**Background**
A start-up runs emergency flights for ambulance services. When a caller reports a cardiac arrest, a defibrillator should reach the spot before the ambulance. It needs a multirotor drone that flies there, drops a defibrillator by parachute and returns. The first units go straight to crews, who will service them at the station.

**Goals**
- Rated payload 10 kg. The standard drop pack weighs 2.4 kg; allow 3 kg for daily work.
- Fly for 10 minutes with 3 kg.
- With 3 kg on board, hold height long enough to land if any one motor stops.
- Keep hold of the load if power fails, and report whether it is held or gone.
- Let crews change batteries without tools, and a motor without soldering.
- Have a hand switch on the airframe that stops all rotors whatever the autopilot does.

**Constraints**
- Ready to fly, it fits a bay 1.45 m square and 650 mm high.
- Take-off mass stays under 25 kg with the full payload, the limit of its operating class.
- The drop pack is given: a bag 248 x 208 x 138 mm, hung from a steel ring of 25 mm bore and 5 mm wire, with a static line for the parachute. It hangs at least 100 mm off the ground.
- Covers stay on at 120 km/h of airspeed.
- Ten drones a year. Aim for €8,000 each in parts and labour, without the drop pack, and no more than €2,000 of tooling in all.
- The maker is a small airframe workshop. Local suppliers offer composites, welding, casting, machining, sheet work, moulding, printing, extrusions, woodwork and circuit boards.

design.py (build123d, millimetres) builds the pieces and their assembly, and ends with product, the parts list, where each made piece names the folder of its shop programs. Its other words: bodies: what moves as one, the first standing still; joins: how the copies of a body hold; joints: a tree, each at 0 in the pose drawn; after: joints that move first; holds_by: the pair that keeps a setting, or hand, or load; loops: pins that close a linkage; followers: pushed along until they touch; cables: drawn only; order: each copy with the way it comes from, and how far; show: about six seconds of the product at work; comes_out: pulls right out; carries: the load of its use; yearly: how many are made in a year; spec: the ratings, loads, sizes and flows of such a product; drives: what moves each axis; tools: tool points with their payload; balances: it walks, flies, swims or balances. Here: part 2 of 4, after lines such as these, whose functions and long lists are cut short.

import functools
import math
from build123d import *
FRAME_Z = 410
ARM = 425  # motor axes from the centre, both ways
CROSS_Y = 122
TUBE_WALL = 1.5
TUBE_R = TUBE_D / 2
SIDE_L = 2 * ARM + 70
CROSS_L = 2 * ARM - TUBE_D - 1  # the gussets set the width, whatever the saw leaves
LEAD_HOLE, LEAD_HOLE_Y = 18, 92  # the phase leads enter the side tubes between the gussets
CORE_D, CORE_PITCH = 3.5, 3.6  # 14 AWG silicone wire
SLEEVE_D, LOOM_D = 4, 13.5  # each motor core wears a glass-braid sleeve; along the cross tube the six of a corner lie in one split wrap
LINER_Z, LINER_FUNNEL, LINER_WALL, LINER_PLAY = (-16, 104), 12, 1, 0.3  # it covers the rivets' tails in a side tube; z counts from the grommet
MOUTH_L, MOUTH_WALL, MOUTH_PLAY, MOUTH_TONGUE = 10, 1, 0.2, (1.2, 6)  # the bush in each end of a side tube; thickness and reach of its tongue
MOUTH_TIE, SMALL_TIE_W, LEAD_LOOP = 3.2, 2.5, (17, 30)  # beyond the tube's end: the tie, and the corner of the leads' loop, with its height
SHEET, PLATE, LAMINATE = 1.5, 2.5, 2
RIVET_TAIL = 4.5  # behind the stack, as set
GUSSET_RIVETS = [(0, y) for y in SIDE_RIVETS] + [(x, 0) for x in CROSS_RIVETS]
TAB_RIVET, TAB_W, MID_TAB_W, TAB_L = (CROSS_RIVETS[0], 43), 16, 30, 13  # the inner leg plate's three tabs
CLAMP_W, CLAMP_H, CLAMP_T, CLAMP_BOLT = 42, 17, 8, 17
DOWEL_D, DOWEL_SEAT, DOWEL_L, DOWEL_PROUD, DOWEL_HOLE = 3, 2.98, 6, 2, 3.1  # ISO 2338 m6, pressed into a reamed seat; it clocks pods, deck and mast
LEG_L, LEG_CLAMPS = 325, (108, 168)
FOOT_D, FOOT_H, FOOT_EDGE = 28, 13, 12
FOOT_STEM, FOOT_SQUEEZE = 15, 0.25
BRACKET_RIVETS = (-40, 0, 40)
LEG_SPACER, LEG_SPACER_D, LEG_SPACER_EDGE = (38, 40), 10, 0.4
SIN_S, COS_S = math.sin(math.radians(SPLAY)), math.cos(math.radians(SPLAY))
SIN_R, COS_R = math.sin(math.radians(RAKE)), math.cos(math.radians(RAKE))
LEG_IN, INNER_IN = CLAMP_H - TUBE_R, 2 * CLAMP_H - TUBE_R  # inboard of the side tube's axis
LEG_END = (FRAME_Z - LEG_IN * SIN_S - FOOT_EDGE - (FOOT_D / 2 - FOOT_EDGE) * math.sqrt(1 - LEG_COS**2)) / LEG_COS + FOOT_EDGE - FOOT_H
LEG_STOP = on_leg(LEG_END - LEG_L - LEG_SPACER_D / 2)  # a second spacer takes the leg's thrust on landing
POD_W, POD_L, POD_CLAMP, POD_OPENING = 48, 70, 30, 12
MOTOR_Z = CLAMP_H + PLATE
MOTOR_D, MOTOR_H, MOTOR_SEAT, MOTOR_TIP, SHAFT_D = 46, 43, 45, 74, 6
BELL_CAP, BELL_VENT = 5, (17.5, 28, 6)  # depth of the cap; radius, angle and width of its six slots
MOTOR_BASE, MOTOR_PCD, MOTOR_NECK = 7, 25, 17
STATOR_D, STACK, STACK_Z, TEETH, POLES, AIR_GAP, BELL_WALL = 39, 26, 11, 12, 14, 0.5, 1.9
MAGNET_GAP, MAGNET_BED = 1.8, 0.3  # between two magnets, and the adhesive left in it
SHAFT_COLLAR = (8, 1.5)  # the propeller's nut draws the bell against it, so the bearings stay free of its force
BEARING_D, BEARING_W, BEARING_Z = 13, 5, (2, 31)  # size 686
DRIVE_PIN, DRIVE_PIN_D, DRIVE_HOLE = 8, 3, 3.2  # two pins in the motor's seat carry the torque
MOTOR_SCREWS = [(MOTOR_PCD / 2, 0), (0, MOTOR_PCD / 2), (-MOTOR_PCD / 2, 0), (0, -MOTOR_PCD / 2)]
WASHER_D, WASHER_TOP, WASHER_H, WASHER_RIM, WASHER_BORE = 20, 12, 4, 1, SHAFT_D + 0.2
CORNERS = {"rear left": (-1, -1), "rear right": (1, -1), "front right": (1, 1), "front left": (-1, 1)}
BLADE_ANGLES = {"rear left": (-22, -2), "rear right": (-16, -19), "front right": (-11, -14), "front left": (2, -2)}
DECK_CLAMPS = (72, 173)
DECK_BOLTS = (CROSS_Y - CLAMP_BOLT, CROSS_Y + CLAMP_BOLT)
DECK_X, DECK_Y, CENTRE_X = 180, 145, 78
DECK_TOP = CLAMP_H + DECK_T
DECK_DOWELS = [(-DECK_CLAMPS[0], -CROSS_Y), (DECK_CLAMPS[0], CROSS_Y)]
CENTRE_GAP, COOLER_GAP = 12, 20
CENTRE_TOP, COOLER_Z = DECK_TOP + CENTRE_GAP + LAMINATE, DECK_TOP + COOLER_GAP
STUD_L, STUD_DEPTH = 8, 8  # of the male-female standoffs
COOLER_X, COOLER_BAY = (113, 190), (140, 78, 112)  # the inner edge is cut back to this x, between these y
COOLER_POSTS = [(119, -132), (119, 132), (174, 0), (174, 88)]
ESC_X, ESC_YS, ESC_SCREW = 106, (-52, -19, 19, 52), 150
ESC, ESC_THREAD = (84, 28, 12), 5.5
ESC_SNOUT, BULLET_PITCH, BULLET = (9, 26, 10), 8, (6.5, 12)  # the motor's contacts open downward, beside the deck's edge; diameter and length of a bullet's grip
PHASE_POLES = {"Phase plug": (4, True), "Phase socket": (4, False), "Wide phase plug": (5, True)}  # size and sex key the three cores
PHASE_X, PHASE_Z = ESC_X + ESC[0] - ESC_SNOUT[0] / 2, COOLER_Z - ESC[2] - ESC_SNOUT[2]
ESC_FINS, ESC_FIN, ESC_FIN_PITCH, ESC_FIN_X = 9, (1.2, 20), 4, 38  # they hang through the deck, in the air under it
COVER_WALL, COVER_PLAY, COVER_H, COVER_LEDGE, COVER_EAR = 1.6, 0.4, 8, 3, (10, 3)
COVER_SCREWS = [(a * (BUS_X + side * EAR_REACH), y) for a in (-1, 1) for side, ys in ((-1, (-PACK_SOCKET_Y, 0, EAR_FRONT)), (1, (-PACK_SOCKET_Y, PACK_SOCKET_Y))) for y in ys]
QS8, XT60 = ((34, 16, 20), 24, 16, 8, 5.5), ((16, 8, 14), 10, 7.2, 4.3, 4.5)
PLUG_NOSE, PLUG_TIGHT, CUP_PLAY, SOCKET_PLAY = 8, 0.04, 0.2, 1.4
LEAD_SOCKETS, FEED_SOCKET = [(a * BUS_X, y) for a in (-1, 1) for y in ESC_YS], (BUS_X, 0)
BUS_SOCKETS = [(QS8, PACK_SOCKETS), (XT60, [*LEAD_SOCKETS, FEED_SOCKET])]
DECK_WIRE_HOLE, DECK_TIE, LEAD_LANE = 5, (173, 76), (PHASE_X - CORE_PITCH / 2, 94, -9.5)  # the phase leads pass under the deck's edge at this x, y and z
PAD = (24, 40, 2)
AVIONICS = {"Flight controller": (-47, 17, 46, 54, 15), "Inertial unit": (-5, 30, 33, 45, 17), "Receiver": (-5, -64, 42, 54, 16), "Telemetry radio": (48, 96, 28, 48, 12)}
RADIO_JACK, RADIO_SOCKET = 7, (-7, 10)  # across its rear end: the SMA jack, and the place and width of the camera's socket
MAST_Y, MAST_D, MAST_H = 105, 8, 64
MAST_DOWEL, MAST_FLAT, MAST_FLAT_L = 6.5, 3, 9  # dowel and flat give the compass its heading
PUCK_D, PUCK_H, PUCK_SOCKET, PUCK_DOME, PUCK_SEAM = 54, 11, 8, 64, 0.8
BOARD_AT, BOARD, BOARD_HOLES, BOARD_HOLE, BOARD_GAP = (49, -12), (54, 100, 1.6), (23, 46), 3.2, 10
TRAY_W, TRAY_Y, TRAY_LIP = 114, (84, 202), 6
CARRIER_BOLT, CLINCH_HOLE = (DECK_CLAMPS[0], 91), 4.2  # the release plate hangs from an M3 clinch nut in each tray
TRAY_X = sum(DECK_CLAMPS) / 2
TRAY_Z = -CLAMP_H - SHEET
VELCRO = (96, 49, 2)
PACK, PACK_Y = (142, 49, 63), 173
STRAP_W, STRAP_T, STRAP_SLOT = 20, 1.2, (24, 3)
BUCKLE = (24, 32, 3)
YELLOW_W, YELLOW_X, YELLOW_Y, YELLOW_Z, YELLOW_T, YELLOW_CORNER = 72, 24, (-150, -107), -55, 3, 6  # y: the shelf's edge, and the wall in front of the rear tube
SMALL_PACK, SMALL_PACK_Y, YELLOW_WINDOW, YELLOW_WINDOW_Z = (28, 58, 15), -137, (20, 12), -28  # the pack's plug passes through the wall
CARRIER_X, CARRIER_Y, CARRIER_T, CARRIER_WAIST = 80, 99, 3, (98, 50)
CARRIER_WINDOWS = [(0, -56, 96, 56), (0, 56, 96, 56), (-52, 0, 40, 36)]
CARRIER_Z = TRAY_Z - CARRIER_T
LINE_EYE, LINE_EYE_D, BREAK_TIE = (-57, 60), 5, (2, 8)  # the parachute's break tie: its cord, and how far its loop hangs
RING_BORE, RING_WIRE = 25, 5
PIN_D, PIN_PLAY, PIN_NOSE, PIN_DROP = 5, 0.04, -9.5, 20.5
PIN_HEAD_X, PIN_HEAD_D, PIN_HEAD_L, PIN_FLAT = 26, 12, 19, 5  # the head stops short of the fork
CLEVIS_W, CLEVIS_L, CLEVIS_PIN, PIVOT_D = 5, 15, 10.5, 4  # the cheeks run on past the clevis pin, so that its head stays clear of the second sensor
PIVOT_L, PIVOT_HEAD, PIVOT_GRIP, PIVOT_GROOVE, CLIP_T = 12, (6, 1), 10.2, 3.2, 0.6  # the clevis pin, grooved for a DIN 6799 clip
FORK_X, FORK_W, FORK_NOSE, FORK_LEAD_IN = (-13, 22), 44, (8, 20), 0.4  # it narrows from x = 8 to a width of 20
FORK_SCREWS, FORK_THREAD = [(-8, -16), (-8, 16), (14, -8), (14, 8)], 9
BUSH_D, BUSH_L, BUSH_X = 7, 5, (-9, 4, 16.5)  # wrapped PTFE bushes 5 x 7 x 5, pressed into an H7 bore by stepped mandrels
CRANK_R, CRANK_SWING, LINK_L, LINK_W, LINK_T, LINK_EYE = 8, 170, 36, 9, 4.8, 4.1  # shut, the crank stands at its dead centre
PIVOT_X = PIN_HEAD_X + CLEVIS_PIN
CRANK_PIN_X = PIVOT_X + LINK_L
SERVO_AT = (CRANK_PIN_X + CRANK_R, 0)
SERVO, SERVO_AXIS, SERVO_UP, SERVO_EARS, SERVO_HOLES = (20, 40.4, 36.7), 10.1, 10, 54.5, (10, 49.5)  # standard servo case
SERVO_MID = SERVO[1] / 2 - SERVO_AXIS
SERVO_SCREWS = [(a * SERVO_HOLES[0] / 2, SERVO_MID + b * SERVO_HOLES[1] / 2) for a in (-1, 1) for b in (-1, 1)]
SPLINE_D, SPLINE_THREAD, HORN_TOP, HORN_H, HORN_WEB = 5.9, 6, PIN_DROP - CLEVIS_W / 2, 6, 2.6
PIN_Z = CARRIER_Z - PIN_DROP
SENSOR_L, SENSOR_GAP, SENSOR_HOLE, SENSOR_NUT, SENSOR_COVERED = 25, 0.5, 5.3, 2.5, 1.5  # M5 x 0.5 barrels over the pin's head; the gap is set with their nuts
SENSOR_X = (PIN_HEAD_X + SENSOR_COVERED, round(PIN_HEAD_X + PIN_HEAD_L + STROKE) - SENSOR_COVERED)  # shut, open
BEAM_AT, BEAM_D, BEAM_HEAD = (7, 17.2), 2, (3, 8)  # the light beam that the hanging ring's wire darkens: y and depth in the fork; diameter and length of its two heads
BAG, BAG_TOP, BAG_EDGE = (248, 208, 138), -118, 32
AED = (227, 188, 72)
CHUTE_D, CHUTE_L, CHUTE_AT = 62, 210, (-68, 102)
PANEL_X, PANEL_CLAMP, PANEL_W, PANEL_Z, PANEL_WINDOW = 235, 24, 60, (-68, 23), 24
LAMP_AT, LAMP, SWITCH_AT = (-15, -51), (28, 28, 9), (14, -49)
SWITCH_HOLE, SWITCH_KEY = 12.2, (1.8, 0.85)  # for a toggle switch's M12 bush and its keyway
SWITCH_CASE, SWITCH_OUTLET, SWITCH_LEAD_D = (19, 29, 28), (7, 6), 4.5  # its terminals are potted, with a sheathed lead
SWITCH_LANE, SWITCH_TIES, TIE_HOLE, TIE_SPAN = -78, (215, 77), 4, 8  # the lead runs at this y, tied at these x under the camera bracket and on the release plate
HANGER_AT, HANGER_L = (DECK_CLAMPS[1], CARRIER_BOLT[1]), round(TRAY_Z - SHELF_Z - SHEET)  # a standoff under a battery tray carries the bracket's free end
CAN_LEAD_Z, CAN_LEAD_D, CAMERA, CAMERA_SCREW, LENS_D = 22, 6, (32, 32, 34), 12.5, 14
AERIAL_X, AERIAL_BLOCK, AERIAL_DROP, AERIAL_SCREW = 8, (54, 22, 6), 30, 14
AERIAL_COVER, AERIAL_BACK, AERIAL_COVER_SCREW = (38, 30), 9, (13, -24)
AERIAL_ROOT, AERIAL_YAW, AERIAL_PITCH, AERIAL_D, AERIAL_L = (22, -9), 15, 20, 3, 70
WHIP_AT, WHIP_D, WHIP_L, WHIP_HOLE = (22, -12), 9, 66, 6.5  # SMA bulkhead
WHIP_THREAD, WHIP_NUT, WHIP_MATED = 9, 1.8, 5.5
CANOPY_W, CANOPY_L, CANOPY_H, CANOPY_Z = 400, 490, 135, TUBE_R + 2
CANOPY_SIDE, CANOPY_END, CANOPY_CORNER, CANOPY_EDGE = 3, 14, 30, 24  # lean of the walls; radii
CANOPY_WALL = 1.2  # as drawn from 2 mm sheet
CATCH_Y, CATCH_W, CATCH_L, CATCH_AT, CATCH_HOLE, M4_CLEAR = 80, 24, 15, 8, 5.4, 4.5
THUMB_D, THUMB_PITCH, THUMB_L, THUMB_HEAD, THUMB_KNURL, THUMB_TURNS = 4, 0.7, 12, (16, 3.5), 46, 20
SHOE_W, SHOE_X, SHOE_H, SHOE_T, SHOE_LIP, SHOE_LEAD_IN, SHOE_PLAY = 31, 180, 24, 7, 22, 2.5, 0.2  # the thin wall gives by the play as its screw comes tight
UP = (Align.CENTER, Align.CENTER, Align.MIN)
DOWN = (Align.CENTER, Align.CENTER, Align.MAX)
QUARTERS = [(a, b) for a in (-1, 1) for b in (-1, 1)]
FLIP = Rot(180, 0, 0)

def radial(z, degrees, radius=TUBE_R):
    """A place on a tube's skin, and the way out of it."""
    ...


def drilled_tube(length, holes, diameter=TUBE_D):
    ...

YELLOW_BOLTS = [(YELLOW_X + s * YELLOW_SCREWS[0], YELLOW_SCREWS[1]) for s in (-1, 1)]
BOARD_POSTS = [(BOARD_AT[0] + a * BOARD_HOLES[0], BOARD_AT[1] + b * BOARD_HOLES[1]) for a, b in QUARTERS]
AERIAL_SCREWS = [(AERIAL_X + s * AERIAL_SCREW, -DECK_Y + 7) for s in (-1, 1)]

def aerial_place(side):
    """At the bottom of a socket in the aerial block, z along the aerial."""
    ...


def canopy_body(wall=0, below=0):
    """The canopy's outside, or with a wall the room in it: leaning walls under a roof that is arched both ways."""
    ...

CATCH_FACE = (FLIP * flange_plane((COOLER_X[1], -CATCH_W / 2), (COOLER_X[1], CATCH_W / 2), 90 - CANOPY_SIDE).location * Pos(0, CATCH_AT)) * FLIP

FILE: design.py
CANOPY_TAN, CANOPY_COS, SHOE_Z = math.tan(math.radians(CANOPY_SIDE)), math.cos(math.radians(CANOPY_SIDE)), COOLER_Z + SHEET


def canopy_wall(z, inside=0):
    return CANOPY_W / 2 - inside / CANOPY_COS - (z + SHOE_Z - CANOPY_Z) * CANOPY_TAN


CATCH_GRIP = (canopy_wall(CATCH_FACE.position.Z) - CATCH_FACE.position.X) * CANOPY_COS
SHOE_PLACES = [Pos(0, b * CATCH_Y, SHOE_Z) * Rot(0, 0, 90 - 90 * a) for a, b in QUARTERS]
THUMB_SEATS = [at * CATCH_FACE * Pos(0, 0, CATCH_GRIP) for at in SHOE_PLACES]
CANOPY_HOLES = [Plane(Pos(0, 0, -CANOPY_Z) * seat) for seat in THUMB_SEATS]


def make_canopy():
    with BuildPart() as canopy:
        add(canopy_body())
        add(canopy_body(CANOPY_WALL, 1), mode=Mode.SUBTRACT)
        with Locations(*CANOPY_HOLES):
            Hole(M4_CLEAR / 2, 2 * CANOPY_WALL)
    return canopy.part


def make_canopy_shoe():
    """Glued inside the canopy's side wall. It stands on the cooling plate, its leg lies on the tab, and its cheek meets the tab's edge, so that the holes line up."""
    tab = lambda z: CATCH_FACE.position.X + SHOE_PLAY - (z - CATCH_FACE.position.Z) * CANOPY_TAN
    wall = lambda z: canopy_wall(z, CANOPY_WALL)
    edge, cheek, toe = COOLER_X[1] + 0.5, CATCH_W / 2 + SHOE_PLAY, SHOE_LEAD_IN - SHOE_LIP
    with BuildPart() as shoe:
        with BuildSketch(Plane.XZ):
            Polygon((SHOE_X, 0), (tab(0), 0), (tab(toe), toe), (tab(toe) + SHOE_LEAD_IN, -SHOE_LIP), (wall(-SHOE_LIP), -SHOE_LIP), (wall(SHOE_H), SHOE_H), (wall(SHOE_H) - 3, SHOE_H),
                    (edge - 2, SHOE_T), (SHOE_X, SHOE_T), align=None)
        extrude(amount=SHOE_W / 2, both=True)
        with BuildSketch(Plane.YZ.offset(edge)):
            Polygon((-SHOE_W / 2, 0), (-SHOE_W / 2, toe), (SHOE_LEAD_IN - SHOE_W / 2 - 1.5, toe), (-cheek, toe + SHOE_LEAD_IN), (-cheek, 0), align=None)
        extrude(amount=tab(toe) + 1 - edge)
        with Locations(CATCH_FACE):
            Hole(M4_CLEAR / 2)
    return shoe.part


# Bought parts
def turned(*outline):
    with BuildPart() as part:
        with BuildSketch(Plane.XZ):
            Polygon(*outline, align=None)
        revolve(axis=Axis.Z)
    return part.part


def make_screw(length):
    """ISO 7380 M3."""
    with BuildPart() as screw:
        add(turned((0, -length), (1.15, -length), (1.5, 0.36 - length), (1.5, 0), (2.85, 0), (2.85, 0.3), (2.3, 1.05), (1.3, 1.65), (0, 1.65)))
        with BuildSketch(Plane.XY.offset(1.65)):
            RegularPolygon(1, 6, major_radius=False)
        extrude(amount=-1.1, mode=Mode.SUBTRACT)
    return screw.part


def make_cap_screw(length):
    """ISO 4762 M3."""
    with BuildPart() as screw:
        add(turned((0, -length), (1.15, -length), (1.5, 0.36 - length), (1.5, 0), (2.75, 0), (2.75, 2.7), (2.5, 3), (0, 3)))
        with BuildSketch(Plane.XY.offset(3)):
            RegularPolygon(1.25, 6, major_radius=False)
        extrude(amount=-1.65, mode=Mode.SUBTRACT)
    return screw.part


def make_countersunk_screw(length):
    """ISO 10642 M3."""
    with BuildPart() as screw:
        add(turned((0, -length), (1.2, -length), (1.5, 0.3 - length), (1.5, -1.86), (3.36, 0), (0, 0)))
        with BuildSketch():
            RegularPolygon(1, 6, major_radius=False)
        extrude(amount=-1.3, mode=Mode.SUBTRACT)
    return screw.part


def make_dowel(d, length):
    """ISO 2338."""
    r, lead = d / 2, d / 10
    return turned((0, 0), (r - lead, 0), (r, lead), (r, length - lead), (r - lead, length), (0, length))


def make_clinch_nut(thread, shank, body, height):
    return turned((thread / 2, -0.9), (shank / 2, -0.9), (shank / 2, 0), (body / 2, 0), (body / 2, height), (thread / 2, height))


def make_thumb_screw():
    (head, high), r, lead = THUMB_HEAD, THUMB_D / 2, 0.4
    with BuildPart() as screw:
        add(turned((0, -THUMB_L), (r - lead, -THUMB_L), (r, lead - THUMB_L), (r, 0), (head / 2 - lead, 0), (head / 2, lead), (head / 2, high - lead), (head / 2 - lead, high), (0, high)))
        with Locations((0, 0, high / 2)), PolarLocations(head / 2, THUMB_KNURL):
            Box(0.6, 0.6, high, rotation=(0, 0, 45), mode=Mode.SUBTRACT)
    return screw.part


def make_clevis_pin():
    """Its head is uppermost, so it stays in even without its clip."""
    r, groove, (head, high), end = (PIVOT_D - PIN_PLAY) / 2, PIVOT_GROOVE / 2, PIVOT_HEAD, PIVOT_GRIP + CLIP_T + 0.05
    return turned((0, -PIVOT_L), (r - 0.3, -PIVOT_L), (r, 0.3 - PIVOT_L), (r, -end), (groove, -end), (groove, -PIVOT_GRIP), (r, -PIVOT_GRIP), (r, 0),
                  (head / 2, 0), (head / 2, high / 2), ((head - high) / 2, high), (0, high))


def make_clevis_clip():
    """DIN 6799, open toward +x."""
    with BuildPart() as clip:
        with BuildSketch():
            Circle(3.5)
            Circle(PIVOT_GROOVE / 2, mode=Mode.SUBTRACT)
            with Locations((PIVOT_D / 2, 0)):
                Rectangle(PIVOT_D, 2.7, mode=Mode.SUBTRACT)
        extrude(amount=CLIP_T)
    return clip.part


def make_bush():
    a, b = PIN_D / 2, BUSH_D / 2
    return turned((a + 0.2, 0), (b - 0.2, 0), (b, 0.6), (b, BUSH_L - 0.6), (b - 0.2, BUSH_L), (a + 0.2, BUSH_L), (a, BUSH_L - 0.2), (a, 0.2))


def make_pivot_screw():
    with BuildPart() as screw:
        add(turned((0, -HORN_H), (1.2, -HORN_H), (1.5, 0.3 - HORN_H), (1.5, -1.5), (1.1, -1.5), (1.1, 0), (PIVOT_D / 2, 0), (PIVOT_D / 2, CLEVIS_W), (3.5, CLEVIS_W), (3.5, CLEVIS_W + 3), (0, CLEVIS_W + 3)))
        with BuildSketch(Plane.XY.offset(CLEVIS_W + 3)):
            RegularPolygon(1, 6, major_radius=False)
        extrude(amount=-1.5, mode=Mode.SUBTRACT)
    return screw.part


def make_lock_nut(thread, flats, body, height):
    """ISO 10511."""
    with BuildPart() as nut:
        with BuildSketch():
            RegularPolygon(flats / 2, 6, major_radius=False)
        extrude(amount=body)
        Cylinder(0.47 * flats, height, align=UP)
        chamfer(nut.edges().group_by(Axis.Z)[-1], 0.07 * flats)
        Hole(thread / 2)
    return nut.part


def make_standoff(length):
    with BuildPart() as standoff:
        with BuildSketch():
            RegularPolygon(2.75, 6, major_radius=False)
            Circle(1.5, mode=Mode.SUBTRACT)
        extrude(amount=length)
    return standoff.part


def make_stud_standoff(length):
    with BuildPart() as standoff:
        with BuildSketch():
            RegularPolygon(2.75, 6, major_radius=False)
        extrude(amount=length)
        add(turned((0, -STUD_L), (1.15, -STUD_L), (1.5, 0.36 - STUD_L), (1.5, 0), (0, 0)))
        with Locations((0, 0, length)):
            Hole(1.5, STUD_DEPTH)
    return standoff.part


def make_rivet(sheets):
    """As set, with the stub and the head of its mandrel."""
    back = -sheets * SHEET
    mandrel = [(0, back - RIVET_TAIL), (0.8, back - RIVET_TAIL), (1.5, back - RIVET_TAIL + 0.7), (1.5, back - 3.2)]
    return turned((0, 0.4), *mandrel, (1.7, back - 3.2), (2.3, back - 1.3), (2.2, back - 0.25), (1.6, back), (1.6, 0), (3.35, 0), (3.35, 0.45), (2.1, 1.05), (1, 1.3), (1, 0.4))


def make_grommet(diameter, hole, bore, rim, lip):
    """As it sits in the wall of a tube along z; +x leads out of the hole."""
    r = diameter / 2
    with BuildPart() as grommet:
        with BuildSketch(Plane.YZ.offset(r / 3)):
            Circle(rim / 2)
            Circle(bore / 2, mode=Mode.SUBTRACT)
        extrude(amount=diameter)
        with BuildSketch():
            Circle(r + lip)
            Circle(r - TUBE_WALL - lip, mode=Mode.SUBTRACT)
        extrude(amount=hole, both=True, mode=Mode.INTERSECT)
        add(Pos(0, 0, -hole) * drilled_tube(2 * hole, [(*radial(hole, 0, r), hole)], diameter), mode=Mode.SUBTRACT)
    return grommet.part


def make_foot():
    with BuildPart() as foot:
        Cylinder(FOOT_D / 2, FOOT_H, align=UP)
        fillet(foot.edges().group_by(Axis.Z)[-1], FOOT_EDGE)
        Cylinder(TUBE_R - TUBE_WALL - 1, FOOT_STEM, align=DOWN)
        with Locations(*[(0, 0, -z) for z in (3, 7, 11)]):
            Cylinder(TUBE_R - TUBE_WALL + FOOT_SQUEEZE, 1.5, align=DOWN)
        Cylinder(TUBE_R - TUBE_WALL - 3, FOOT_STEM, align=DOWN, mode=Mode.SUBTRACT)
    return foot.part


def make_motor_base():
    """Its leads leave toward +y."""
    with BuildPart() as base:
        with BuildSketch():
            Circle(MOTOR_D / 2)
            with PolarLocations(16, 4, 45):
                Circle(4.5, mode=Mode.SUBTRACT)
            with Locations(*MOTOR_SCREWS):
                Circle(1.5, mode=Mode.SUBTRACT)
        extrude(amount=MOTOR_BASE)
        Cylinder(MOTOR_NECK / 2, BEARING_Z[1] + BEARING_W, align=UP)
        Hole(BEARING_D / 2 - 1)
        Cylinder(BEARING_D / 2, BEARING_Z[0] + BEARING_W, align=UP, mode=Mode.SUBTRACT)
        with Locations((0, 0, BEARING_Z[1])):
            Cylinder(BEARING_D / 2, BEARING_W, align=UP, mode=Mode.SUBTRACT)
    return base.part


def make_motor_stator():
    with BuildPart() as stator:
        with BuildSketch(Plane.XY.offset(STACK_Z)):
            Circle(STATOR_D / 2)
            Circle(STATOR_D / 2 - 1.3, mode=Mode.SUBTRACT)
            with PolarLocations(STATOR_D / 2, TEETH, 180 / TEETH):
                Rectangle(4, 2, mode=Mode.SUBTRACT)
            with PolarLocations(14.5, TEETH):
                Rectangle(8.5, 3)
            Circle(11)
            Circle(MOTOR_NECK / 2, mode=Mode.SUBTRACT)
        extrude(amount=STACK)
    return stator.part


def make_motor_winding():
    """A coil round each tooth, joined under the stack."""
    with BuildPart() as winding:
        with Locations((0, 0, STACK_Z + STACK / 2)):
            with PolarLocations(14.7, TEETH):
                Box(6, 6, STACK + 5)
                Box(6, 3, STACK, mode=Mode.SUBTRACT)
        with BuildSketch(Plane.XY.offset(STACK_Z - 3)):
            Circle(14)
            Circle(12, mode=Mode.SUBTRACT)
        extrude(amount=1.5)
    return winding.part


def make_motor_bearing():
    a, b, w = SHAFT_D / 2, BEARING_D / 2, BEARING_W
    return turned((a, 0), (a + 1.1, 0), (a + 1.1, 0.3), (b - 1, 0.3), (b - 1, 0), (b, 0), (b, w), (b - 1, w), (b - 1, w - 0.3), (a + 1.1, w - 0.3), (a + 1.1, w), (a, w))


def make_motor_bell():
    r, inner, hub, neck = MOTOR_D / 2, MOTOR_D / 2 - BELL_WALL, SHAFT_D / 2, BEARING_Z[1] + BEARING_W + SHAFT_COLLAR[1]
    with BuildPart() as bell:
        add(turned((inner, MOTOR_BASE + 0.5), (r, MOTOR_BASE + 0.5), (r, MOTOR_H - 2), (r - 2, MOTOR_H), (WASHER_D / 2 + 1, MOTOR_H), (WASHER_D / 2 + 1, MOTOR_SEAT), (hub, MOTOR_SEAT),
                   (hub, neck), (hub + 1, neck), (hub + 4, MOTOR_H - 3), (inner, MOTOR_H - 3)))
        with BuildSketch(Plane.XY.offset(MOTOR_H)):  # cooling air
            for k in range(6):
                SlotArc(Edge.make_circle(BELL_VENT[0], start_angle=60 * k + 30 - BELL_VENT[1] / 2, end_angle=60 * k + 30 + BELL_VENT[1] / 2), BELL_VENT[2])
        extrude(amount=-3, mode=Mode.SUBTRACT)
        seam = MOTOR_H - BELL_CAP
        add(turned((r - 0.3, seam), (r + 0.3, seam - 0.6), (r + 0.3, seam + 0.6)), mode=Mode.SUBTRACT)
        with Locations((-DRIVE_PIN, 0, MOTOR_SEAT), (DRIVE_PIN, 0, MOTOR_SEAT)):
            Cylinder(DRIVE_PIN_D / 2, 4, align=UP)
    return bell.part


def make_motor_magnets():
    """Fourteen N42SH poles in their bed of adhesive. The bell's steel wall carries their flux from pole to pole."""
    with BuildPart() as magnets:
        with BuildSketch(Plane.XY.offset(STACK_Z)):
            Circle(MOTOR_D / 2 - BELL_WALL)
            Circle(STATOR_D / 2 + AIR_GAP, mode=Mode.SUBTRACT)
            with PolarLocations(MOTOR_D / 2 - BELL_WALL - MAGNET_BED, POLES):
                Rectangle(BELL_WALL, MAGNET_GAP, align=(Align.MAX, Align.CENTER), mode=Mode.SUBTRACT)
        extrude(amount=STACK)
    return magnets.part


def make_motor_shaft():
    r, groove, collar, neck = SHAFT_D / 2, BEARING_Z[0], SHAFT_COLLAR[0] / 2, BEARING_Z[1] + BEARING_W
    return turned((0, 0.2), (r, 0.2), (r, groove - 0.7), (r - 0.5, groove - 0.7), (r - 0.5, groove), (r, groove), (r, neck), (collar, neck), (collar, neck + SHAFT_COLLAR[1]), (r, neck + SHAFT_COLLAR[1]),
                  (r, MOTOR_TIP - 0.7), (r - 0.7, MOTOR_TIP), (0, MOTOR_TIP))


def make_motor_circlip():
    with BuildPart() as clip:
        with BuildSketch(Plane.XY.offset(BEARING_Z[0])):
            Circle(SHAFT_D / 2 + 2)
            Circle(SHAFT_D / 2 - 0.5, mode=Mode.SUBTRACT)
            with Locations((SHAFT_D / 2, 0)):
                Rectangle(SHAFT_D, 3.5, mode=Mode.SUBTRACT)
        extrude(amount=-0.7)
    return clip.part


def make_case(wide, long, high, corner=3):
    with BuildPart() as case:
        Box(wide, long, high, align=UP)
        fillet(case.edges().filter_by(Axis.Z), corner)
        chamfer(case.edges().group_by(Axis.Z)[-1], min(corner / 3, high / 3))
    return case.part


def make_module(wide, long, high):
    """An avionics case with a recessed lid and a row of sockets in each end."""
    with BuildPart() as module:
        add(make_case(wide, long, high))
        with Locations((0, 0, high)):
            Box(wide - 10, long - 12, 0.6, align=DOWN, mode=Mode.SUBTRACT)
        with Locations((0, -long / 2, high / 2), (0, long / 2, high / 2)):
            Box(wide - 8, 6, 8, mode=Mode.SUBTRACT)
    return module.part


def make_radio():
    """Its rear end has the aerial's SMA jack and the camera's socket, its front end the flight controller's."""
    wide, long, high = AVIONICS["Telemetry radio"][2:]
    with BuildPart() as radio:
        add(make_case(wide, long, high))
        with Locations((0, 0, high)):
            Box(wide - 10, long - 12, 0.6, align=DOWN, mode=Mode.SUBTRACT)
        with Locations((RADIO_SOCKET[0], -long / 2, high / 2), (0, long / 2, high / 2)):
            Box(RADIO_SOCKET[1], 6, 8, mode=Mode.SUBTRACT)
        with Locations(Location((RADIO_JACK, -long / 2, high / 2), (90, 0, 0))):
            Cylinder(3.15, WHIP_THREAD, align=UP)
    return radio.part


PHASE_SEATS = [Pos(PHASE_X - ESC_X, k * BULLET_PITCH, PHASE_Z - COOLER_Z) * FLIP for k in (-1, 0, 1)]


def make_bullet(size, male):
    """One core's contact in its red sleeve, slim and short enough to pass liner and grommet beside the other five cores."""
    r, grip = BULLET[0] / 2, BULLET[1]
    if male:
        pin = (size + PLUG_TIGHT) / 2
        nose = [(0, -PLUG_NOSE), (pin - 0.6, -PLUG_NOSE), (pin, 0.6 - PLUG_NOSE), (pin, 0), (r, 0)]
    else:
        bore = (size - PLUG_TIGHT) / 2
        nose = [(0, 0), (bore, 0), (bore, 0.4 - PLUG_NOSE), (bore + 0.4, -PLUG_NOSE), (r, -PLUG_NOSE)]
    return turned(*nose, (r, grip - 2), (CORE_D / 2 + 0.4, grip), (0, grip))


def make_speed_controller():
    """Its tapped heat spreader is the top face, and fins hang below. Two capacitors lie at the supply end; the other has the motor's three shrouded contacts."""
    long, wide, high = ESC
    with BuildPart() as esc:
        with Locations((long / 2, 0, 0)):
            Box(long, wide, high, align=DOWN)
        fillet(esc.edges().filter_by(Axis.X), 2)
        with Locations(*[Location((10, s * 6, -high), (0, 90, 0)) for s in (-1, 1)]):
            Cylinder(5, 18)
        with Locations((ESC_FIN_X, 0, -high)):
            with GridLocations(ESC_FIN_PITCH, 0, ESC_FINS, 1):
                Box(ESC_FIN[0], wide - 4, ESC_FIN[1], align=DOWN)
        with Locations((ESC_SCREW - ESC_X, 0)):
            Hole(1.5, ESC_THREAD)
        with Locations((PHASE_X - ESC_X, 0, 1 - high)):
            Box(*ESC_SNOUT[:2], ESC_SNOUT[2] + 1, align=DOWN)
        for seat, (size, male) in zip(PHASE_SEATS, PHASE_POLES.values()):
            with Locations(seat):
                Hole((size if male else BULLET[0] + 0.4) / 2, PLUG_NOSE)
                if not male:
                    Cylinder(size / 2, PLUG_NOSE, align=DOWN)
    return esc.part


def make_pack(size):
    with BuildPart() as pack:
        Box(*size, align=UP)
        fillet(pack.edges(), 3)
    return pack.part


def make_socket(kind):
    case, _, pitch, cup, reach = kind
    with BuildPart() as socket:
        add(make_case(*case, 2))
        with Locations((0, 0, case[2])):
            add(plug_nose(kind), mode=Mode.SUBTRACT)
        with GridLocations(pitch, 0, 2, 1):
            Cylinder(cup / 2, reach, align=DOWN)
    return socket.part


def plug_nose(kind, tight=0):
    """Two cut corners key the plug."""
    wide, thick = kind[0][0] - 3, kind[0][1] - 3
    with BuildPart() as nose:
        Box(wide, thick + tight, PLUG_NOSE, align=DOWN)
        chamfer(nose.edges().filter_by(Axis.Z).group_by(Axis.X)[-1], thick / 3)
    return nose.part


def make_plug(kind):
    with BuildPart() as plug:
        add(make_case(*kind[0][:2], kind[1], 2))
        add(plug_nose(kind, PLUG_TIGHT))
    return plug.part


def band(outline, corner, width, thickness=STRAP_T):
    """A strap drawn tight round an outline in the XZ plane."""
    with BuildPart() as strap:
        with BuildSketch(Plane.XZ) as loop:
            Polygon(*outline, align=None)
            fillet(loop.vertices(), corner)
            inside = loop.sketch
            offset(amount=thickness)
            add(inside, mode=Mode.SUBTRACT)
        extrude(amount=width / 2, both=True)
    return strap.part


PACK_Z = -CLAMP_H + VELCRO[2]
STRAP_LOOP = [(PACK_Y - PACK[1] / 2, TRAY_Z), (TRAY_Y[1] + 2 * SHEET, TRAY_Z), (TRAY_Y[1] + 2 * SHEET, TRAY_Z + 2 * SHEET + TRAY_LIP + 1), (PACK_Y + PACK[1] / 2, PACK_Z + PACK[2]), (PACK_Y - PACK[1] / 2, PACK_Z + PACK[2])]


def make_pack_strap():
    return band(STRAP_LOOP, 0.1, STRAP_W)


def make_strap_buckle():
    low, high = (Vector(x, 0, z) for x, z in STRAP_LOOP[2:4])
    face = Plane((low + high) / 2, x_dir=(0, 1, 0), z_dir=Vector(0, 1, 0).cross(high - low)).offset(STRAP_T)
    with BuildPart() as buckle:
        with BuildSketch(face):
            RectangleRounded(*BUCKLE[:2], 7)
            with Locations((0, 8)):
                SlotOverall(12, 3, mode=Mode.SUBTRACT)
        extrude(amount=BUCKLE[2])
    return buckle.part


def make_small_strap():
    half, top = SMALL_PACK[0] / 2, YELLOW_T + PAD[2] + SMALL_PACK[2]
    return band([(-half, 0), (half, 0), (half, top), (-half, top)], 0.1, STRAP_W)


def make_cable_tie():
    """Round a cross tube and the loom at -x."""
    with BuildPart() as tie:
        with BuildSketch() as loop:
            with BuildLine():
                reach, turn = -TUBE_R - LOOM_D - 0.2, math.radians(112)
                touch = [(TUBE_R * math.cos(turn), s * TUBE_R * math.sin(turn)) for s in (-1, 1)]
                ThreePointArc(touch[0], (TUBE_R, 0), touch[1])
                Polyline(touch[1], (reach + 3, 6.8), (reach, 3), (reach, -3), (reach + 3, -6.8), touch[0])
            make_face()
            inside = loop.sketch
            offset(amount=1)
            add(inside, mode=Mode.SUBTRACT)
        extrude(amount=1.8, both=True)
        with Locations((0, -TUBE_R - 2.5)):
            Box(6, 4.4, 6)
    return tie.part


def make_deck_tie():
    """Through a hole in the deck, round its edge and the six phase leads."""
    x, (lane, _, z) = DECK_TIE[0] + 1.7, LEAD_LANE
    near, far, low, high = lane - CORE_PITCH, lane + CORE_PITCH, z - 1.5 * CORE_PITCH, z + 1.5 * CORE_PITCH
    with BuildPart() as tie:
        add(band([(x, CLAMP_H), (near - 1, low), (far, low), (far, high), (DECK_X + 0.2, DECK_TOP), (x, DECK_TOP)], 0.1, 3.6, 1))
        with Locations((lane, 0, low - 0.5)):
            Box(6, 6, 4.4, align=DOWN)
    return tie.part


def make_pod_tie():
    """Round the tongue of an end bush and the six sleeved cores."""
    half, high = 1.5 * SLEEVE_D, SLEEVE_D + MOUTH_TONGUE[0] / 2
    with BuildPart() as tie:
        add(band([(-half, -high), (half, -high), (half, high), (-half, high)], SLEEVE_D / 2, SMALL_TIE_W, 1))
        with Locations((half + 2.2, 0, 0)):
            Box(3.4, 4.4, 4.4)
    return tie.part


def make_lead_tie(plate):
    """Through two holes in a plate whose upper face is z = 0, and round the switch's lead."""
    half = (TIE_SPAN - TIE_HOLE) / 2 + 0.45
    with BuildPart() as tie:
        add(band([(-half, -plate), (half, -plate), (half, SWITCH_LEAD_D), (-half, SWITCH_LEAD_D)], 0.1, SMALL_TIE_W, 1))
        with Locations((0, 0, SWITCH_LEAD_D + 0.5)):
            Box(4.4, 4.4, 3.4, align=UP)
    return tie.part


def make_break_tie():
    """A loop of weak cord through the release plate's eye and round the edge of its window."""
    (cord, hang), (x, _, wide, _) = BREAK_TIE, CARRIER_WINDOWS[1]
    eye, edge = LINE_EYE[0] + LINE_EYE_D / 2 - 0.3, x - wide / 2
    return band([(eye, CARRIER_T), (eye, -hang), (edge, -hang), (edge, CARRIER_T)], 0.1, cord, cord / 2)


def make_ring_terminal():
    with BuildPart() as terminal:
        with BuildSketch():
            Circle(4)
            with Locations((-8, 0)):
                Rectangle(16, 5)
            Circle(1.6, mode=Mode.SUBTRACT)
        extrude(amount=0.8)
    return terminal.part


def make_terminal_sleeve():
    with BuildPart() as sleeve:
        with Locations(Location((-16, 0, 3.3), (0, -90, 0))):
            Cylinder(3.3, 15, align=UP)
    return sleeve.part


def make_puck():
    with BuildPart() as puck:
        with BuildSketch(Plane.XZ):
            with BuildLine():
                bore, r = MAST_D / 2 + 0.05, PUCK_D / 2
                Polyline((0, PUCK_H), (0, 0), (bore, 0), (bore, -PUCK_SOCKET), (bore + 2, -PUCK_SOCKET), (bore + 2, 0), (r - 2, 0), (r, 2), (r, 5))
                RadiusArc((r, 5), (0, PUCK_H), -PUCK_DOME)
            make_face()
        revolve(axis=Axis.Z)
        with Locations((0, MAST_FLAT + 0.05, 0)):  # the socket's flat
            Box(MAST_D - 2, 1.5, PUCK_SOCKET, align=(Align.CENTER, Align.MIN, Align.MAX))
        with BuildSketch(Plane.XY.offset(2)):  # it points forward
            with Locations((0, r)):
                RegularPolygon(4, 3, rotation=90)
        extrude(amount=3)
        with BuildSketch(Plane.YZ):  # the seam over its dome
            with Locations((0, PUCK_H - PUCK_DOME)):
                Circle(PUCK_DOME + PUCK_SEAM)
                Circle(PUCK_DOME - PUCK_SEAM, mode=Mode.SUBTRACT)
        extrude(amount=PUCK_SEAM / 2, both=True, mode=Mode.SUBTRACT)
    return puck.part


def make_whip():
    """Hangs from its bulkhead, whose shoulder is z = 0; the nut and the lead's plug are above the plate."""
    r = WHIP_D / 2
    return turned((0, -WHIP_L), (r - 1.5, -WHIP_L), (r, 2 - WHIP_L), (r, 0), (3.15, 0), (3.15, PLATE + WHIP_THREAD), (0, PLATE + WHIP_THREAD))


def make_whip_plug():
    return turned((3.15, 0), (4.5, 0), (4.5, 12), (3, 14), (3, 18), (0, 18), (0, WHIP_MATED), (3.15, WHIP_MATED))


def make_aerial():
    return turned((0, 0), (AERIAL_D / 2, 0), (AERIAL_D / 2, AERIAL_L - 8), (2.2, AERIAL_L - 8), (2.2, AERIAL_L), (0, AERIAL_L))


def make_camera():
    with BuildPart() as camera:
        add(make_case(*CAMERA))
        Cylinder(LENS_D / 2, 10, align=DOWN)
        with Locations(*[Location((0, s * CAMERA_SCREW, 0), (180, 0, 0)) for s in (-1, 1)]):
            Hole(1.5, 6)
    return camera.part


def make_status_lamp():
    with BuildPart() as lamp:
        add(make_case(*LAMP))
        with Locations((0, 0, LAMP[2])):
            Cylinder(6, 1.5)
    return lamp.part


def make_switch_body():
    with BuildPart() as switch:
        Box(*SWITCH_CASE, align=DOWN)
        Cylinder(6, 12, align=UP)
        with Locations((0, 0, 3)):
            Cylinder(4.35, 9, align=UP, mode=Mode.SUBTRACT)
        with Locations((0, SWITCH_HOLE / 2, 0)):
            Box(SWITCH_KEY[0] + 0.3, 2 * SWITCH_KEY[1] + 0.3, 12, align=UP, mode=Mode.SUBTRACT)
        with Locations((0, 0, -SWITCH_CASE[2])):
            Cylinder(SWITCH_OUTLET[0] / 2, SWITCH_OUTLET[1], align=DOWN)
    return switch.part


def make_panel_nut(thread, flats, height):
    with BuildPart() as nut:
        with BuildSketch():
            RegularPolygon(flats / 2, 6, major_radius=False)
            Circle(thread / 2, mode=Mode.SUBTRACT)
        extrude(amount=height)
    return nut.part


def make_switch_lever():
    with BuildPart() as lever:
        Sphere(4.32)
        Cone(2, 3, 19, align=UP)
        with Locations((0, 0, 19)):
            Sphere(3)
    return lever.part


def make_servo_case():
    """The ears' seat is z = 0 and the output points down."""
    with BuildPart() as case:
        with Locations((0, SERVO_MID, -SERVO_UP)):
            Box(*SERVO, align=UP)
        fillet(case.edges().filter_by(Axis.Z), 1)
        with BuildSketch():
            with Locations((0, SERVO_MID)):
                RectangleRounded(SERVO[0], SERVO_EARS, 1.6)
            with Locations(*SERVO_SCREWS):
                Circle(1.75, mode=Mode.SUBTRACT)
        extrude(amount=-2.5)
        with Locations((0, 0, -SERVO_UP)):
            Cylinder(6.5, 1.6, align=DOWN)
            Cylinder(SPLINE_D / 2 + 0.03, 8, mode=Mode.SUBTRACT)
    return case.part


def make_servo_output():
    """A 25-tooth spline, tapped M3."""
    end, r = HORN_WEB - HORN_TOP, SPLINE_D / 2
    return turned((0, 4 - SERVO_UP), (0, end + SPLINE_THREAD), (1.5, end + SPLINE_THREAD), (1.5, end), (r, end), (r, 4 - SERVO_UP))

def make_servo_horn():
    """Splined like the servo's output; the arm points along +x. Its screw is sunk, because the link passes under it."""
    with BuildPart() as horn:
        with BuildSketch(Plane.XY.offset(-HORN_TOP)):
            with Locations((CRANK_R / 2, 0)):
                SlotCenterToCenter(CRANK_R, 8)
            Circle(5.5)
            with Locations((CRANK_R, 0)):
                Circle(1.5, mode=Mode.SUBTRACT)
        extrude(amount=HORN_H)
        with Locations(Pos(0, 0, -HORN_TOP) * Rot(180, 0, 0)):
            CounterSinkHole(1.6, 3.36, counter_sink_angle=90)
        with Locations((0, 0, HORN_WEB - HORN_TOP)):
            Cylinder(SPLINE_D / 2, HORN_H, align=UP, mode=Mode.SUBTRACT)
    return horn.part


def make_sensor():
    with BuildPart() as sensor:
        Cylinder(2.5, SENSOR_L, align=UP)
    return sensor.part


def make_beam_head():
    """Its lens is at z = 0, and its lead leaves from the other end."""
    with BuildPart() as head:
        Cylinder(BEAM_HEAD[0] / 2, BEAM_HEAD[1], align=UP)
    return head.part


def make_bag():
    """Cloth over foam, with a pocket on its front."""
    with BuildPart() as bag:
        Box(*BAG, align=DOWN)
        fillet(bag.edges(), BAG_EDGE)
        with BuildSketch(Plane.XZ.offset(-BAG[1] / 2)):
            with Locations((0, -BAG[2] / 2)):
                RectangleRounded(120, 62, 10)
        extrude(amount=-5)
        add(make_defibrillator(), mode=Mode.SUBTRACT)
    return bag.part


def make_defibrillator():
    with BuildPart() as unit:
        with Locations((0, 0, -BAG[2] / 2)):
            Box(*AED)
        fillet(unit.edges().filter_by(Axis.Z), 30)
        fillet(unit.edges().filter_by(Plane.XY), 10)
    return unit.part


RING_Z = PIN_Z + (PIN_D - PIN_PLAY) / 2 - RING_BORE / 2


def make_bag_ring():
    with BuildPart() as ring:
        Torus((RING_BORE + RING_WIRE) / 2, RING_WIRE / 2, rotation=(0, 90, 0))
    return ring.part


def make_bag_sling():
    """Webbing sewn to the top of the bag, through the ring and back."""
    wide, reach, sewn = 16, 90, 40
    top = RING_Z - math.sqrt((RING_BORE / 2) ** 2 - (wide / 2) ** 2) - BAG_TOP
    with BuildPart() as sling:
        with BuildSketch(Plane.XZ):
            half = [(3, top), (reach - sewn, 0), (reach, 0), (reach, STRAP_T), (reach - sewn + 0.6, STRAP_T), (3.5, top + STRAP_T)]
            Polygon(*half, *[(-x, z) for x, z in half[::-1]], align=None)
        extrude(amount=wide / 2, both=True)
    return sling.part


CHUTE_Z = math.sqrt((BAG_EDGE + CHUTE_D / 2) ** 2 - (CHUTE_AT[1] - BAG[1] / 2 + BAG_EDGE) ** 2) - BAG_EDGE


def make_parachute():
    """Packed in its sleeve, with a band round the middle."""
    with BuildPart() as pack:
        Cylinder(CHUTE_D / 2 - 1, CHUTE_L, rotation=(0, 90, 0))
        fillet(pack.edges().filter_by(GeomType.CIRCLE), 24)
        Cylinder(CHUTE_D / 2, 20, rotation=(0, 90, 0))
    return pack.part


# Where each copy stands, and the order in which the copies go together.
places, joins, order = {}, [], []
FRAME = Pos(0, 0, FRAME_Z)
ABOVE, BELOW = (0, 0, 1), (0, 0, -1)


def place(piece, where):
    places.setdefault(piece, []).append(FRAME * where)
    return f"{piece}-{len(places[piece])}"


def facing(origin, x, z):
    return Plane(origin, x_dir=x, z_dir=z).location


def step(copies, way, travel=30, into=order):
    into.append({"put": [copies] if isinstance(copies, str) else list(copies), "from": list(way), "travel": travel})


def z_of(where):
    return tuple(Plane(where).z_dir)


def fasten(piece, spots, into=order, travel=50):
    """Screws, rivets or nuts that all come in along their own z."""
    copies = [place(piece, spot) for spot in spots]
    step(copies, z_of(spots[0]), travel, into)
    return copies


def group(name, steps, way, travel, into=order):
    into.append({"group": name, "steps": steps})
    step("@" + name, way, travel, into)


def clamp_halves(centres, side, into=order):
    """One half of each clamp; a centre has z along the bolts and y along the tube. The bolts draw the halves onto the tube."""
    halves = [place("Clamp half", centre * Rot(side * 90, 0, 0)) for centre in centres]
    step(halves, tuple(side * v for v in z_of(centres[0])), 30, into)


def tapped_halves(centres, pinned, into):
    """The upper halves, from below against their plate; those that clock it have their dowel."""
    for centre in centres:
        steps = []
        step(place("Tapped clamp half", centre * Rot(90, 0, 0)), BELOW, into=steps)
        if centre in pinned:
            step(place("Dowel", centre * Pos(0, 0, TUBE_R - DOWEL_PROUD)), ABOVE, 10, steps)
            joins.append([steps[1]["put"][0], steps[0]["put"][0], "press"])
            group(f"pinned half {len(places['Dowel'])}", steps, BELOW, 20, into)
        else:
            into += steps


def bolt_through(spots, head, nut):
    fasten("Screw M3x45", [spot * Pos(0, 0, head) for spot in spots])
    fasten("Nut M3", [spot * Pos(0, 0, nut) * FLIP for spot in spots], travel=10)


def clamp_bolts(centres):
    return [centre * Pos(s * CLAMP_BOLT, 0, 0) for centre in centres for s in (-1, 1)]


# Frame
cross = {s: place("Cross tube", facing((-CROSS_L / 2, s * CROSS_Y, 0), (0, 1, 0), (1, 0, 0))) for s in (-1, 1)}
side = {s: place("Side tube", facing((s * ARM, s * SIDE_L / 2, 0), (s, 0, 0), (0, -s, 0))) for s in (-1, 1)}
junction = {name: Pos(sx * ARM, sy * CROSS_Y) * Rot(0, 0, 90 + 90 * sx) for name, (sx, sy) in CORNERS.items()}
step(side[-1], ABOVE)
step(cross.values(), ABOVE)
step(side[1], ABOVE)
for piece, face in (("Upper gusset", Pos()), ("Lower gusset", FLIP)):
    fasten(piece, [j * face * Pos(0, 0, TUBE_R) for j in junction.values()])
    fasten("Rivet", [j * face * Pos(x, y, TUBE_R + SHEET) for j in junction.values() for x, y in GUSSET_RIVETS if piece == "Upper gusset" or x != TAB_RIVET[0]], travel=10)

# Legs
for name, (sx, sy) in CORNERS.items():
    fore, down, out = Vector(0, sy, 0), Vector(sx * SIN_S, 0, -COS_S), Vector(sx * COS_S, 0, SIN_S)
    root, hand = Vector(sx * ARM, sy * CROSS_Y, 0), sx * sy
    inner = place("Inner leg plate" if hand > 0 else "Mirrored leg plate", facing(root - out * INNER_IN, fore * hand, -out))
    step(inner, BELOW)
    fasten("Rivet", [junction[name] * FLIP * Pos(TAB_RIVET[0], s * TAB_RIVET[1], TUBE_R + 2 * SHEET) for s in (-1, 1)], travel=10)
    fasten("Long rivet", [junction[name] * FLIP * Pos(TAB_RIVET[0], 0, TUBE_R + 2 * SHEET)], travel=10)  # through middle tab, gusset and cross tube
    along, across = fore * SIN_R + down * COS_R, fore * COS_R - down * SIN_R
    colour = "Front" if sy > 0 else "Rear"
    steps = []
    leg = place(f"{colour} leg", facing(root - out * LEG_IN + along * (LEG_END - LEG_L), across, along))
    foot = place(f"{colour} foot", facing(root - out * LEG_IN + along * LEG_END, across, along))
    joins.append([foot, leg, "press"])
    step(leg, along, into=steps)
    step(foot, along, into=steps)
    centres = [facing(root - out * LEG_IN + along * s, across, -out) for s in LEG_CLAMPS]
    for half in (1, -1):
        clamp_halves(centres, half, steps)
    group(f"{name} leg", steps, out, 60)
    spacers = [facing(root - out * LEG_IN + fore * u + down * v, across, -out) for u, v in (LEG_SPACER, LEG_STOP)]
    step([place("Leg spacer", at * Pos(0, 0, -CLAMP_H)) for at in spacers], out, 50)
    step(place("Outer leg plate", facing(root + out * (TUBE_R + SHEET * (hand > 0)), fore, out * -hand)), out)
    fasten("Rivet", [facing(root + fore * u + out * (TUBE_R + SHEET), fore, out) for u in BRACKET_RIVETS], travel=10)
    bolt_through(clamp_bolts(centres) + spacers, CLAMP_H + SHEET, -CLAMP_H - SHEET)

# The leads' way through the side tubes, once all rivets are set
mouths = [facing((a * ARM, b * SIDE_L / 2, 0), (-a, 0, 0), (0, b, 0)) for a, b in QUARTERS]
end_bushes = []
for (a, b), mouth in zip(QUARTERS, mouths):
    entry = mouth * Pos(0, 0, LEAD_HOLE_Y - SIDE_L / 2)
    fasten("Lead liner", [entry], travel=SIDE_L / 2 - LEAD_HOLE_Y - LINER_Z[0])
    step(place("Lead grommet", entry), (-a, 0, 0))
    end_bushes += fasten("End bush", [mouth], travel=15)
    joins.append([end_bushes[-1], side[a], "glue"])

# Motor pods. The upper unit is built with its clamp halves, and its dowel sets the thrust axis; the lower one is bolted to it.
# A motor's cores have their sleeves and bullets from the bench. A cord draws them, one at a time, through bush, liner and grommet; nothing is soldered on the airframe.
rotors, seats = {}, {}
for name, (sx, sy) in CORNERS.items():
    pod = Pos(sx * ARM, sy * ARM) * Rot(0, 0, 90 - 90 * sy)
    centres = [pod * Pos(0, s * POD_CLAMP) for s in (-1, 1)]
    for (level, up), angle in zip((("upper", 1), ("lower", -1)), BLADE_ANGLES[name]):
        over = Rot(0, 90 - 90 * up, 0)
        base = pod * over * Pos(0, 0, MOTOR_Z)
        spin = Pos(sx * ARM, sy * ARM) * Rot(0, 0, angle) * over * Pos(0, 0, MOTOR_Z)
        steps, axis = [], f"{name} {level}"
        step(place("Motor plate", base * Pos(0, 0, -PLATE)), (0, 0, up), into=steps)
        fixed = [place(f"Motor {part}", base) for part in ("base", "stator", "winding")] + [place("Motor bearing", base * Pos(0, 0, z)) for z in BEARING_Z]
        rotors[axis] = [place(f"Motor {part}", spin) for part in ("bell", "magnets", "shaft", "circlip")]
        step(fixed + rotors[axis], (0, 0, up), into=steps)
        fasten("Screw M3x8", [base * Pos(x, y, -PLATE) * FLIP for x, y in MOTOR_SCREWS], steps)
        if up > 0:
            tapped_halves(centres, centres[:1], steps)
            fasten("Screw M3x8", [at * Pos(0, 0, MOTOR_Z) for at in clamp_bolts(centres)], steps)
        else:
            clamp_halves(centres, up)
        group(f"{axis} motor", steps, (0, 0, up), 30)
        seats[axis] = (base, spin * Pos(0, 0, MOTOR_SEAT), up, fixed[1])
    fasten("Screw M3x25", [at * Pos(0, 0, -MOTOR_Z) * FLIP for at in clamp_bolts(centres)])

# Power bus, soldered on the bench. Its sockets come up through the deck, and its cover holds it there, so no screw is live.
bus = []
bars = [place(piece, Pos(0, 0, CLAMP_H - SHEET)) for piece in ("Plus bar", "Minus bar")]
step(bars, ABOVE, into=bus)
socket_places = {(x, y): Pos(x, y, CLAMP_H) * Rot(0, 0, 180 * (x < 0)) for _, spots in BUS_SOCKETS for x, y in spots}
sockets = {}
for piece, (_, spots) in zip(("Pack socket", "Lead socket"), BUS_SOCKETS):
    sockets.update(zip(spots, fasten(piece, [socket_places[at] for at in spots], bus)))
joins += [[socket, bar, "solder"] for socket in sockets.values() for bar in bars]


def plug_in(piece, kind, spots):
    """Sprung contacts grip, and a hand pulls the plug"""
    plugs = fasten(piece, [socket_places[at] * Pos(0, 0, kind[0][2]) for at in spots])
    joins.extend([plug, sockets[at], "press"] for plug, at in zip(plugs, spots))


# Lower deck. The standoffs screw its eight clamp halves to it, and two dowels find its place on the tubes.
deck_clamps = {(a * x, b * CROSS_Y): Pos(a * x, b * CROSS_Y) * Rot(0, 0, 90) for a, b in QUARTERS for x in DECK_CLAMPS}
steps = []
step(place("Lower deck", Pos(0, 0, CLAMP_H)), ABOVE, into=steps)
group("bus", bus, BELOW, 30, steps)
step(place("Bus cover", Pos(0, 0, CLAMP_H)), BELOW, into=steps)
fasten("Screw M3x12", [Pos(x, y, CLAMP_H - COVER_EAR[1]) * FLIP for x, y in COVER_SCREWS], steps)
fasten("Nut M3", [Pos(x, y, DECK_TOP) for x, y in COVER_SCREWS], steps, 10)
for (x, y), centre in deck_clamps.items():
    tapped_halves([centre], [centre] * ((x, y) in DECK_DOWELS), steps)
    fasten(f"Stud standoff M3x{CENTRE_GAP if abs(x) == DECK_CLAMPS[0] else COOLER_GAP}", [at * Pos(0, 0, DECK_TOP) for at in clamp_bolts([centre])], steps)
cooler_posts = [(a * x, y) for a in (-1, 1) for x, y in COOLER_POSTS]
fasten("Standoff M3x20", [Pos(x, y, DECK_TOP) for x, y in cooler_posts], steps)
fasten("Screw M3x8", [Pos(x, y, CLAMP_H) * FLIP for x, y in cooler_posts], steps)
group("deck", steps, ABOVE, 80)
inner_bolts, outer_bolts = ([(a * x, b * y) for a, b in QUARTERS for y in DECK_BOLTS] for x in DECK_CLAMPS)
yellow = Pos(YELLOW_X, 0, 0)
step(place("Yellow tray", yellow), BELOW, 80)
fasten("Screw M3x12", [Pos(x, y, CLAMP_H - YELLOW_T) * FLIP for x, y in YELLOW_BOLTS])
fasten("Nut M3", [Pos(x, y, DECK_TOP) for x, y in YELLOW_BOLTS], travel=10)

# Battery trays, one at a time, each with two lower clamp halves
tray_places, trays = [Pos(a * TRAY_X, 0) * Rot(0, 0, 90 - 90 * b) for a, b in QUARTERS], []
for (a, b), at in zip(QUARTERS, tray_places):
    steps, centres = [], [deck_clamps[a * x, b * CROSS_Y] for x in DECK_CLAMPS]
    clamp_halves(centres, -1)
    trays += fasten("Battery tray", [at * Pos(0, 0, TRAY_Z)], steps)
    nuts = [Pos(a * x, b * CARRIER_BOLT[1], -CLAMP_H) for x in DECK_CLAMPS if x == CARRIER_BOLT[0] or (a * x, b * CARRIER_BOLT[1]) == HANGER_AT]
    joins += [[nut, trays[-1], "press"] for nut in fasten("Clinch nut", nuts, steps)]
    group(f"tray {len(trays)}", steps, BELOW, 60)
    fasten("Screw M3x25", [spot * Pos(0, 0, TRAY_Z) * FLIP for spot in clamp_bolts(centres)])

# Release, built on its plate. It comes off by four screws of its own.
steps, fork, clevis = [], [], []
step(place("Release plate", Pos(0, 0, CARRIER_Z)), ABOVE, into=steps)
servo = Pos(*SERVO_AT, CARRIER_Z)
crank = servo * Rot(0, 0, 180)
step([place("Servo case", servo), place("Servo output", crank)], BELOW, 40, steps)
fasten("Screw M3x10", [servo * Pos(x, y, -2.5) * FLIP for x, y in SERVO_SCREWS], steps)
fasten("Nut M3", [servo * Pos(x, y, CARRIER_T) for x, y in SERVO_SCREWS], steps, 30)
step(place("Release fork", Pos(0, 0, CARRIER_Z)), BELOW, into=fork)
for x in BUSH_X:
    bush = place("Pin bush", Pos(x, 0, PIN_Z) * Rot(0, 90, 0))
    step(bush, (math.copysign(1, x), 0, 0), into=fork)
    joins.append([bush, "Release fork-1", "press"])
for piece, x, turn in zip(("Beam emitter", "Beam receiver"), FORK_X, (-90, 90)):
    beam_head = fasten(piece, [Pos(x, BEAM_AT[0], CARRIER_Z - BEAM_AT[1]) * Rot(0, turn, 0) * Pos(0, 0, -BEAM_HEAD[1])], fork, 15)[0]
    joins.append([beam_head, "Release fork-1", "glue"])
sensor_z = PIN_Z + PIN_FLAT + SENSOR_GAP
fasten("Pin sensor", [Pos(x, 0, sensor_z) for x in SENSOR_X], steps)
fasten("Sensor nut", [Pos(x, 0, TRAY_Z) for x in SENSOR_X], steps, 15)
fasten("Sensor nut", [Pos(x, 0, CARRIER_Z) * FLIP for x in SENSOR_X], steps, 20)
step(place("Servo horn", crank), BELOW, into=steps)
horn_screw = fasten("Horn screw", [crank * Pos(0, 0, -HORN_TOP) * FLIP], steps)
joins.append(["Servo horn-1", "Servo output-1", "press"])  # a 25-tooth spline under a screw
ring = place("Bag ring", Pos(0, 0, RING_Z))
step(ring, BELOW, into=fork)
fasten("Release pin", [Pos(PIN_HEAD_X, 0, PIN_Z) * Rot(0, 90, 0)], clevis)
step(place("Release link", Pos(PIVOT_X + LINK_L / 2, 0, PIN_Z - LINK_T / 2)), (1, 0, 0), into=clevis)
pivot = Pos(PIVOT_X, 0, PIN_Z + PIN_FLAT)
fasten("Clevis pin", [pivot], clevis, 15)
step(place("Clevis clip", pivot * Pos(0, 0, -PIVOT_GRIP - CLIP_T) * Rot(0, 0, 90)), (0, -1, 0), 10, clevis)
joins.append(["Clevis clip-1", "Clevis pin-1", "snap"])
group("clevis", clevis, (1, 0, 0), 40, fork)
group("fork", fork, BELOW, 30, steps)
fasten("Screw M3x10", [Pos(x, y, TRAY_Z) for x, y in FORK_SCREWS], steps)
fasten("Pivot screw", [Pos(CRANK_PIN_X, 0, CARRIER_Z - HORN_TOP) * FLIP], steps)
group("release", steps, BELOW, 60)
fasten("Screw M3x8", [Pos(a * CARRIER_BOLT[0], b * CARRIER_BOLT[1], CARRIER_Z) * FLIP for a, b in QUARTERS])

# Cooling plates with the speed controllers, each screwed on over heat-conducting tape
for a in (-1, 1):
    steps, half = [], Rot(0, 0, 90 - 90 * a)
    cooler = place("Cooling plate" if a < 0 else "Mirrored cooling plate", Pos(0, 0, SHOE_Z) * half * FLIP)
    step(cooler, ABOVE, into=steps)
    nuts = fasten("Canopy nut", [Pos(0, s * CATCH_Y, SHOE_Z) * half * CATCH_FACE * FLIP * Pos(0, 0, SHEET) for s in (-1, 1)], steps, 5)
    joins += [[nut, cooler, "press"] for nut in nuts]
    spots = [half * Pos(ESC_X, y, COOLER_Z) for y in ESC_YS]
    controllers = [place("Speed controller", at) for at in spots]
    step(controllers, BELOW, into=steps)
    fasten("Screw M3x6", [Pos(a * ESC_SCREW, y, COOLER_Z + SHEET) for y in ESC_YS], steps)
    group(f"cooler {a + 2}", steps, ABOVE, 60)
    for piece, seat in zip(PHASE_POLES, PHASE_SEATS):
        plugs = fasten(piece, [at * seat for at in spots], travel=15)
        joins += [[plug, controller, "press"] for plug, controller in zip(plugs, controllers)]  # sprung contacts grip
lugs = [(a * DECK_CLAMPS[1], DECK_BOLTS[0]) for a in (-1, 1)]
for x, y in lugs:
    at = Pos(x, y, COOLER_Z + SHEET) * Rot(0, 0, 180 * (x < 0))
    step([place("Ring terminal", at), place("Terminal sleeve", at)], ABOVE)
fasten("Screw M3x8", [Pos(x, y, COOLER_Z + SHEET + 0.8 * ((x, y) in lugs)) for x, y in outer_bolts + cooler_posts])
plug_in("Lead plug", XT60, LEAD_SOCKETS)
plug_in("Feed plug", XT60, [FEED_SOCKET])

# Centre plate with the avionics
steps = []
step(place("Centre plate", Pos(0, 0, CENTRE_TOP - LAMINATE)), ABOVE, into=steps)
pads = fasten("Foam pad", [Pos(x, y, CENTRE_TOP) for x, y, *_ in AVIONICS.values()], steps)
modules = [place(name, Pos(x, y, CENTRE_TOP + PAD[2])) for name, (x, y, *_) in AVIONICS.items()]
step(modules, ABOVE, into=steps)
joins += [[pad, other, "glue"] for pad, module in zip(pads, modules) for other in ("Centre plate-1", module)]  # the pads are sticky on both faces
fasten("Standoff M3x10", [Pos(x, y, CENTRE_TOP) for x, y in BOARD_POSTS], steps)
fasten("Screw M3x6", [Pos(x, y, CENTRE_TOP - LAMINATE) * FLIP for x, y in BOARD_POSTS], steps)
fasten("Release board", [Pos(*BOARD_AT, CENTRE_TOP + BOARD_GAP)], steps)
BOARD_TOP = CENTRE_TOP + BOARD_GAP + BOARD[2]
fasten("Screw M3x6", [Pos(x, y, BOARD_TOP) for x, y in BOARD_POSTS], steps)
mast = []
fasten("Mast", [Pos(0, MAST_Y, CENTRE_TOP)], mast)
dowel = place("Dowel", Pos(0, MAST_Y + MAST_DOWEL, CENTRE_TOP - DOWEL_PROUD))
step(dowel, BELOW, 10, mast)
joins.append([dowel, "Mast-1", "press"])
group("mast", mast, ABOVE, 20, steps)
fasten("Screw M3x8", [Pos(0, MAST_Y, CENTRE_TOP - LAMINATE) * FLIP], steps)
fasten("Satellite puck", [Pos(0, MAST_Y, CENTRE_TOP + MAST_H)], steps)
radio_x, radio_y, _, radio_l, radio_h = AVIONICS["Telemetry radio"]
radio_jack = Pos(radio_x + RADIO_JACK, radio_y - radio_l / 2 - WHIP_THREAD + WHIP_MATED, CENTRE_TOP + PAD[2] + radio_h / 2) * Rot(90, 0, 0)
fasten("Whip plug", [radio_jack], steps, 8)
block = Pos(AERIAL_X, -DECK_Y, CENTRE_TOP)
fasten("Aerial block", [block], steps)
fasten("Screw M3x16", [Pos(x, y, CENTRE_TOP + AERIAL_BLOCK[2]) for x, y in AERIAL_SCREWS], steps)
fasten("Nut M3", [Pos(x, y, CENTRE_TOP - LAMINATE) * FLIP for x, y in AERIAL_SCREWS], steps, 10)
aerials = [fasten("Aerial", [block * aerial_place(s)], steps)[0] for s in (-1, 1)]
joins += [["Satellite puck-1", "Mast-1", "glue"], *([aerial, "Aerial block-1", "glue"] for aerial in aerials)]
cover = block * Pos(0, -AERIAL_BACK, 0) * Rot(90, 0, 0)
fasten("Aerial cover", [cover], steps, 80)
cover_screws = [cover * Pos(s * AERIAL_COVER_SCREW[0], AERIAL_COVER_SCREW[1]) for s in (-1, 1)]
fasten("Screw M3x16", [at * Pos(0, 0, PLATE) for at in cover_screws], steps)
fasten("Nut M3", [at * Pos(0, 0, 0.5 - AERIAL_BACK) * FLIP for at in cover_screws], steps, 10)
group("avionics", steps, ABOVE, 60)
fasten("Screw M3x6", [Pos(x, y, CENTRE_TOP) for x, y in inner_bolts])

# Switch plate and camera
panel_clamps = [facing((PANEL_X + s * PANEL_CLAMP, -CROSS_Y, 0), (0, 0, 1), (0, -1, 0)) for s in (-1, 1)]
for half in (1, -1):
    clamp_halves(panel_clamps, half)
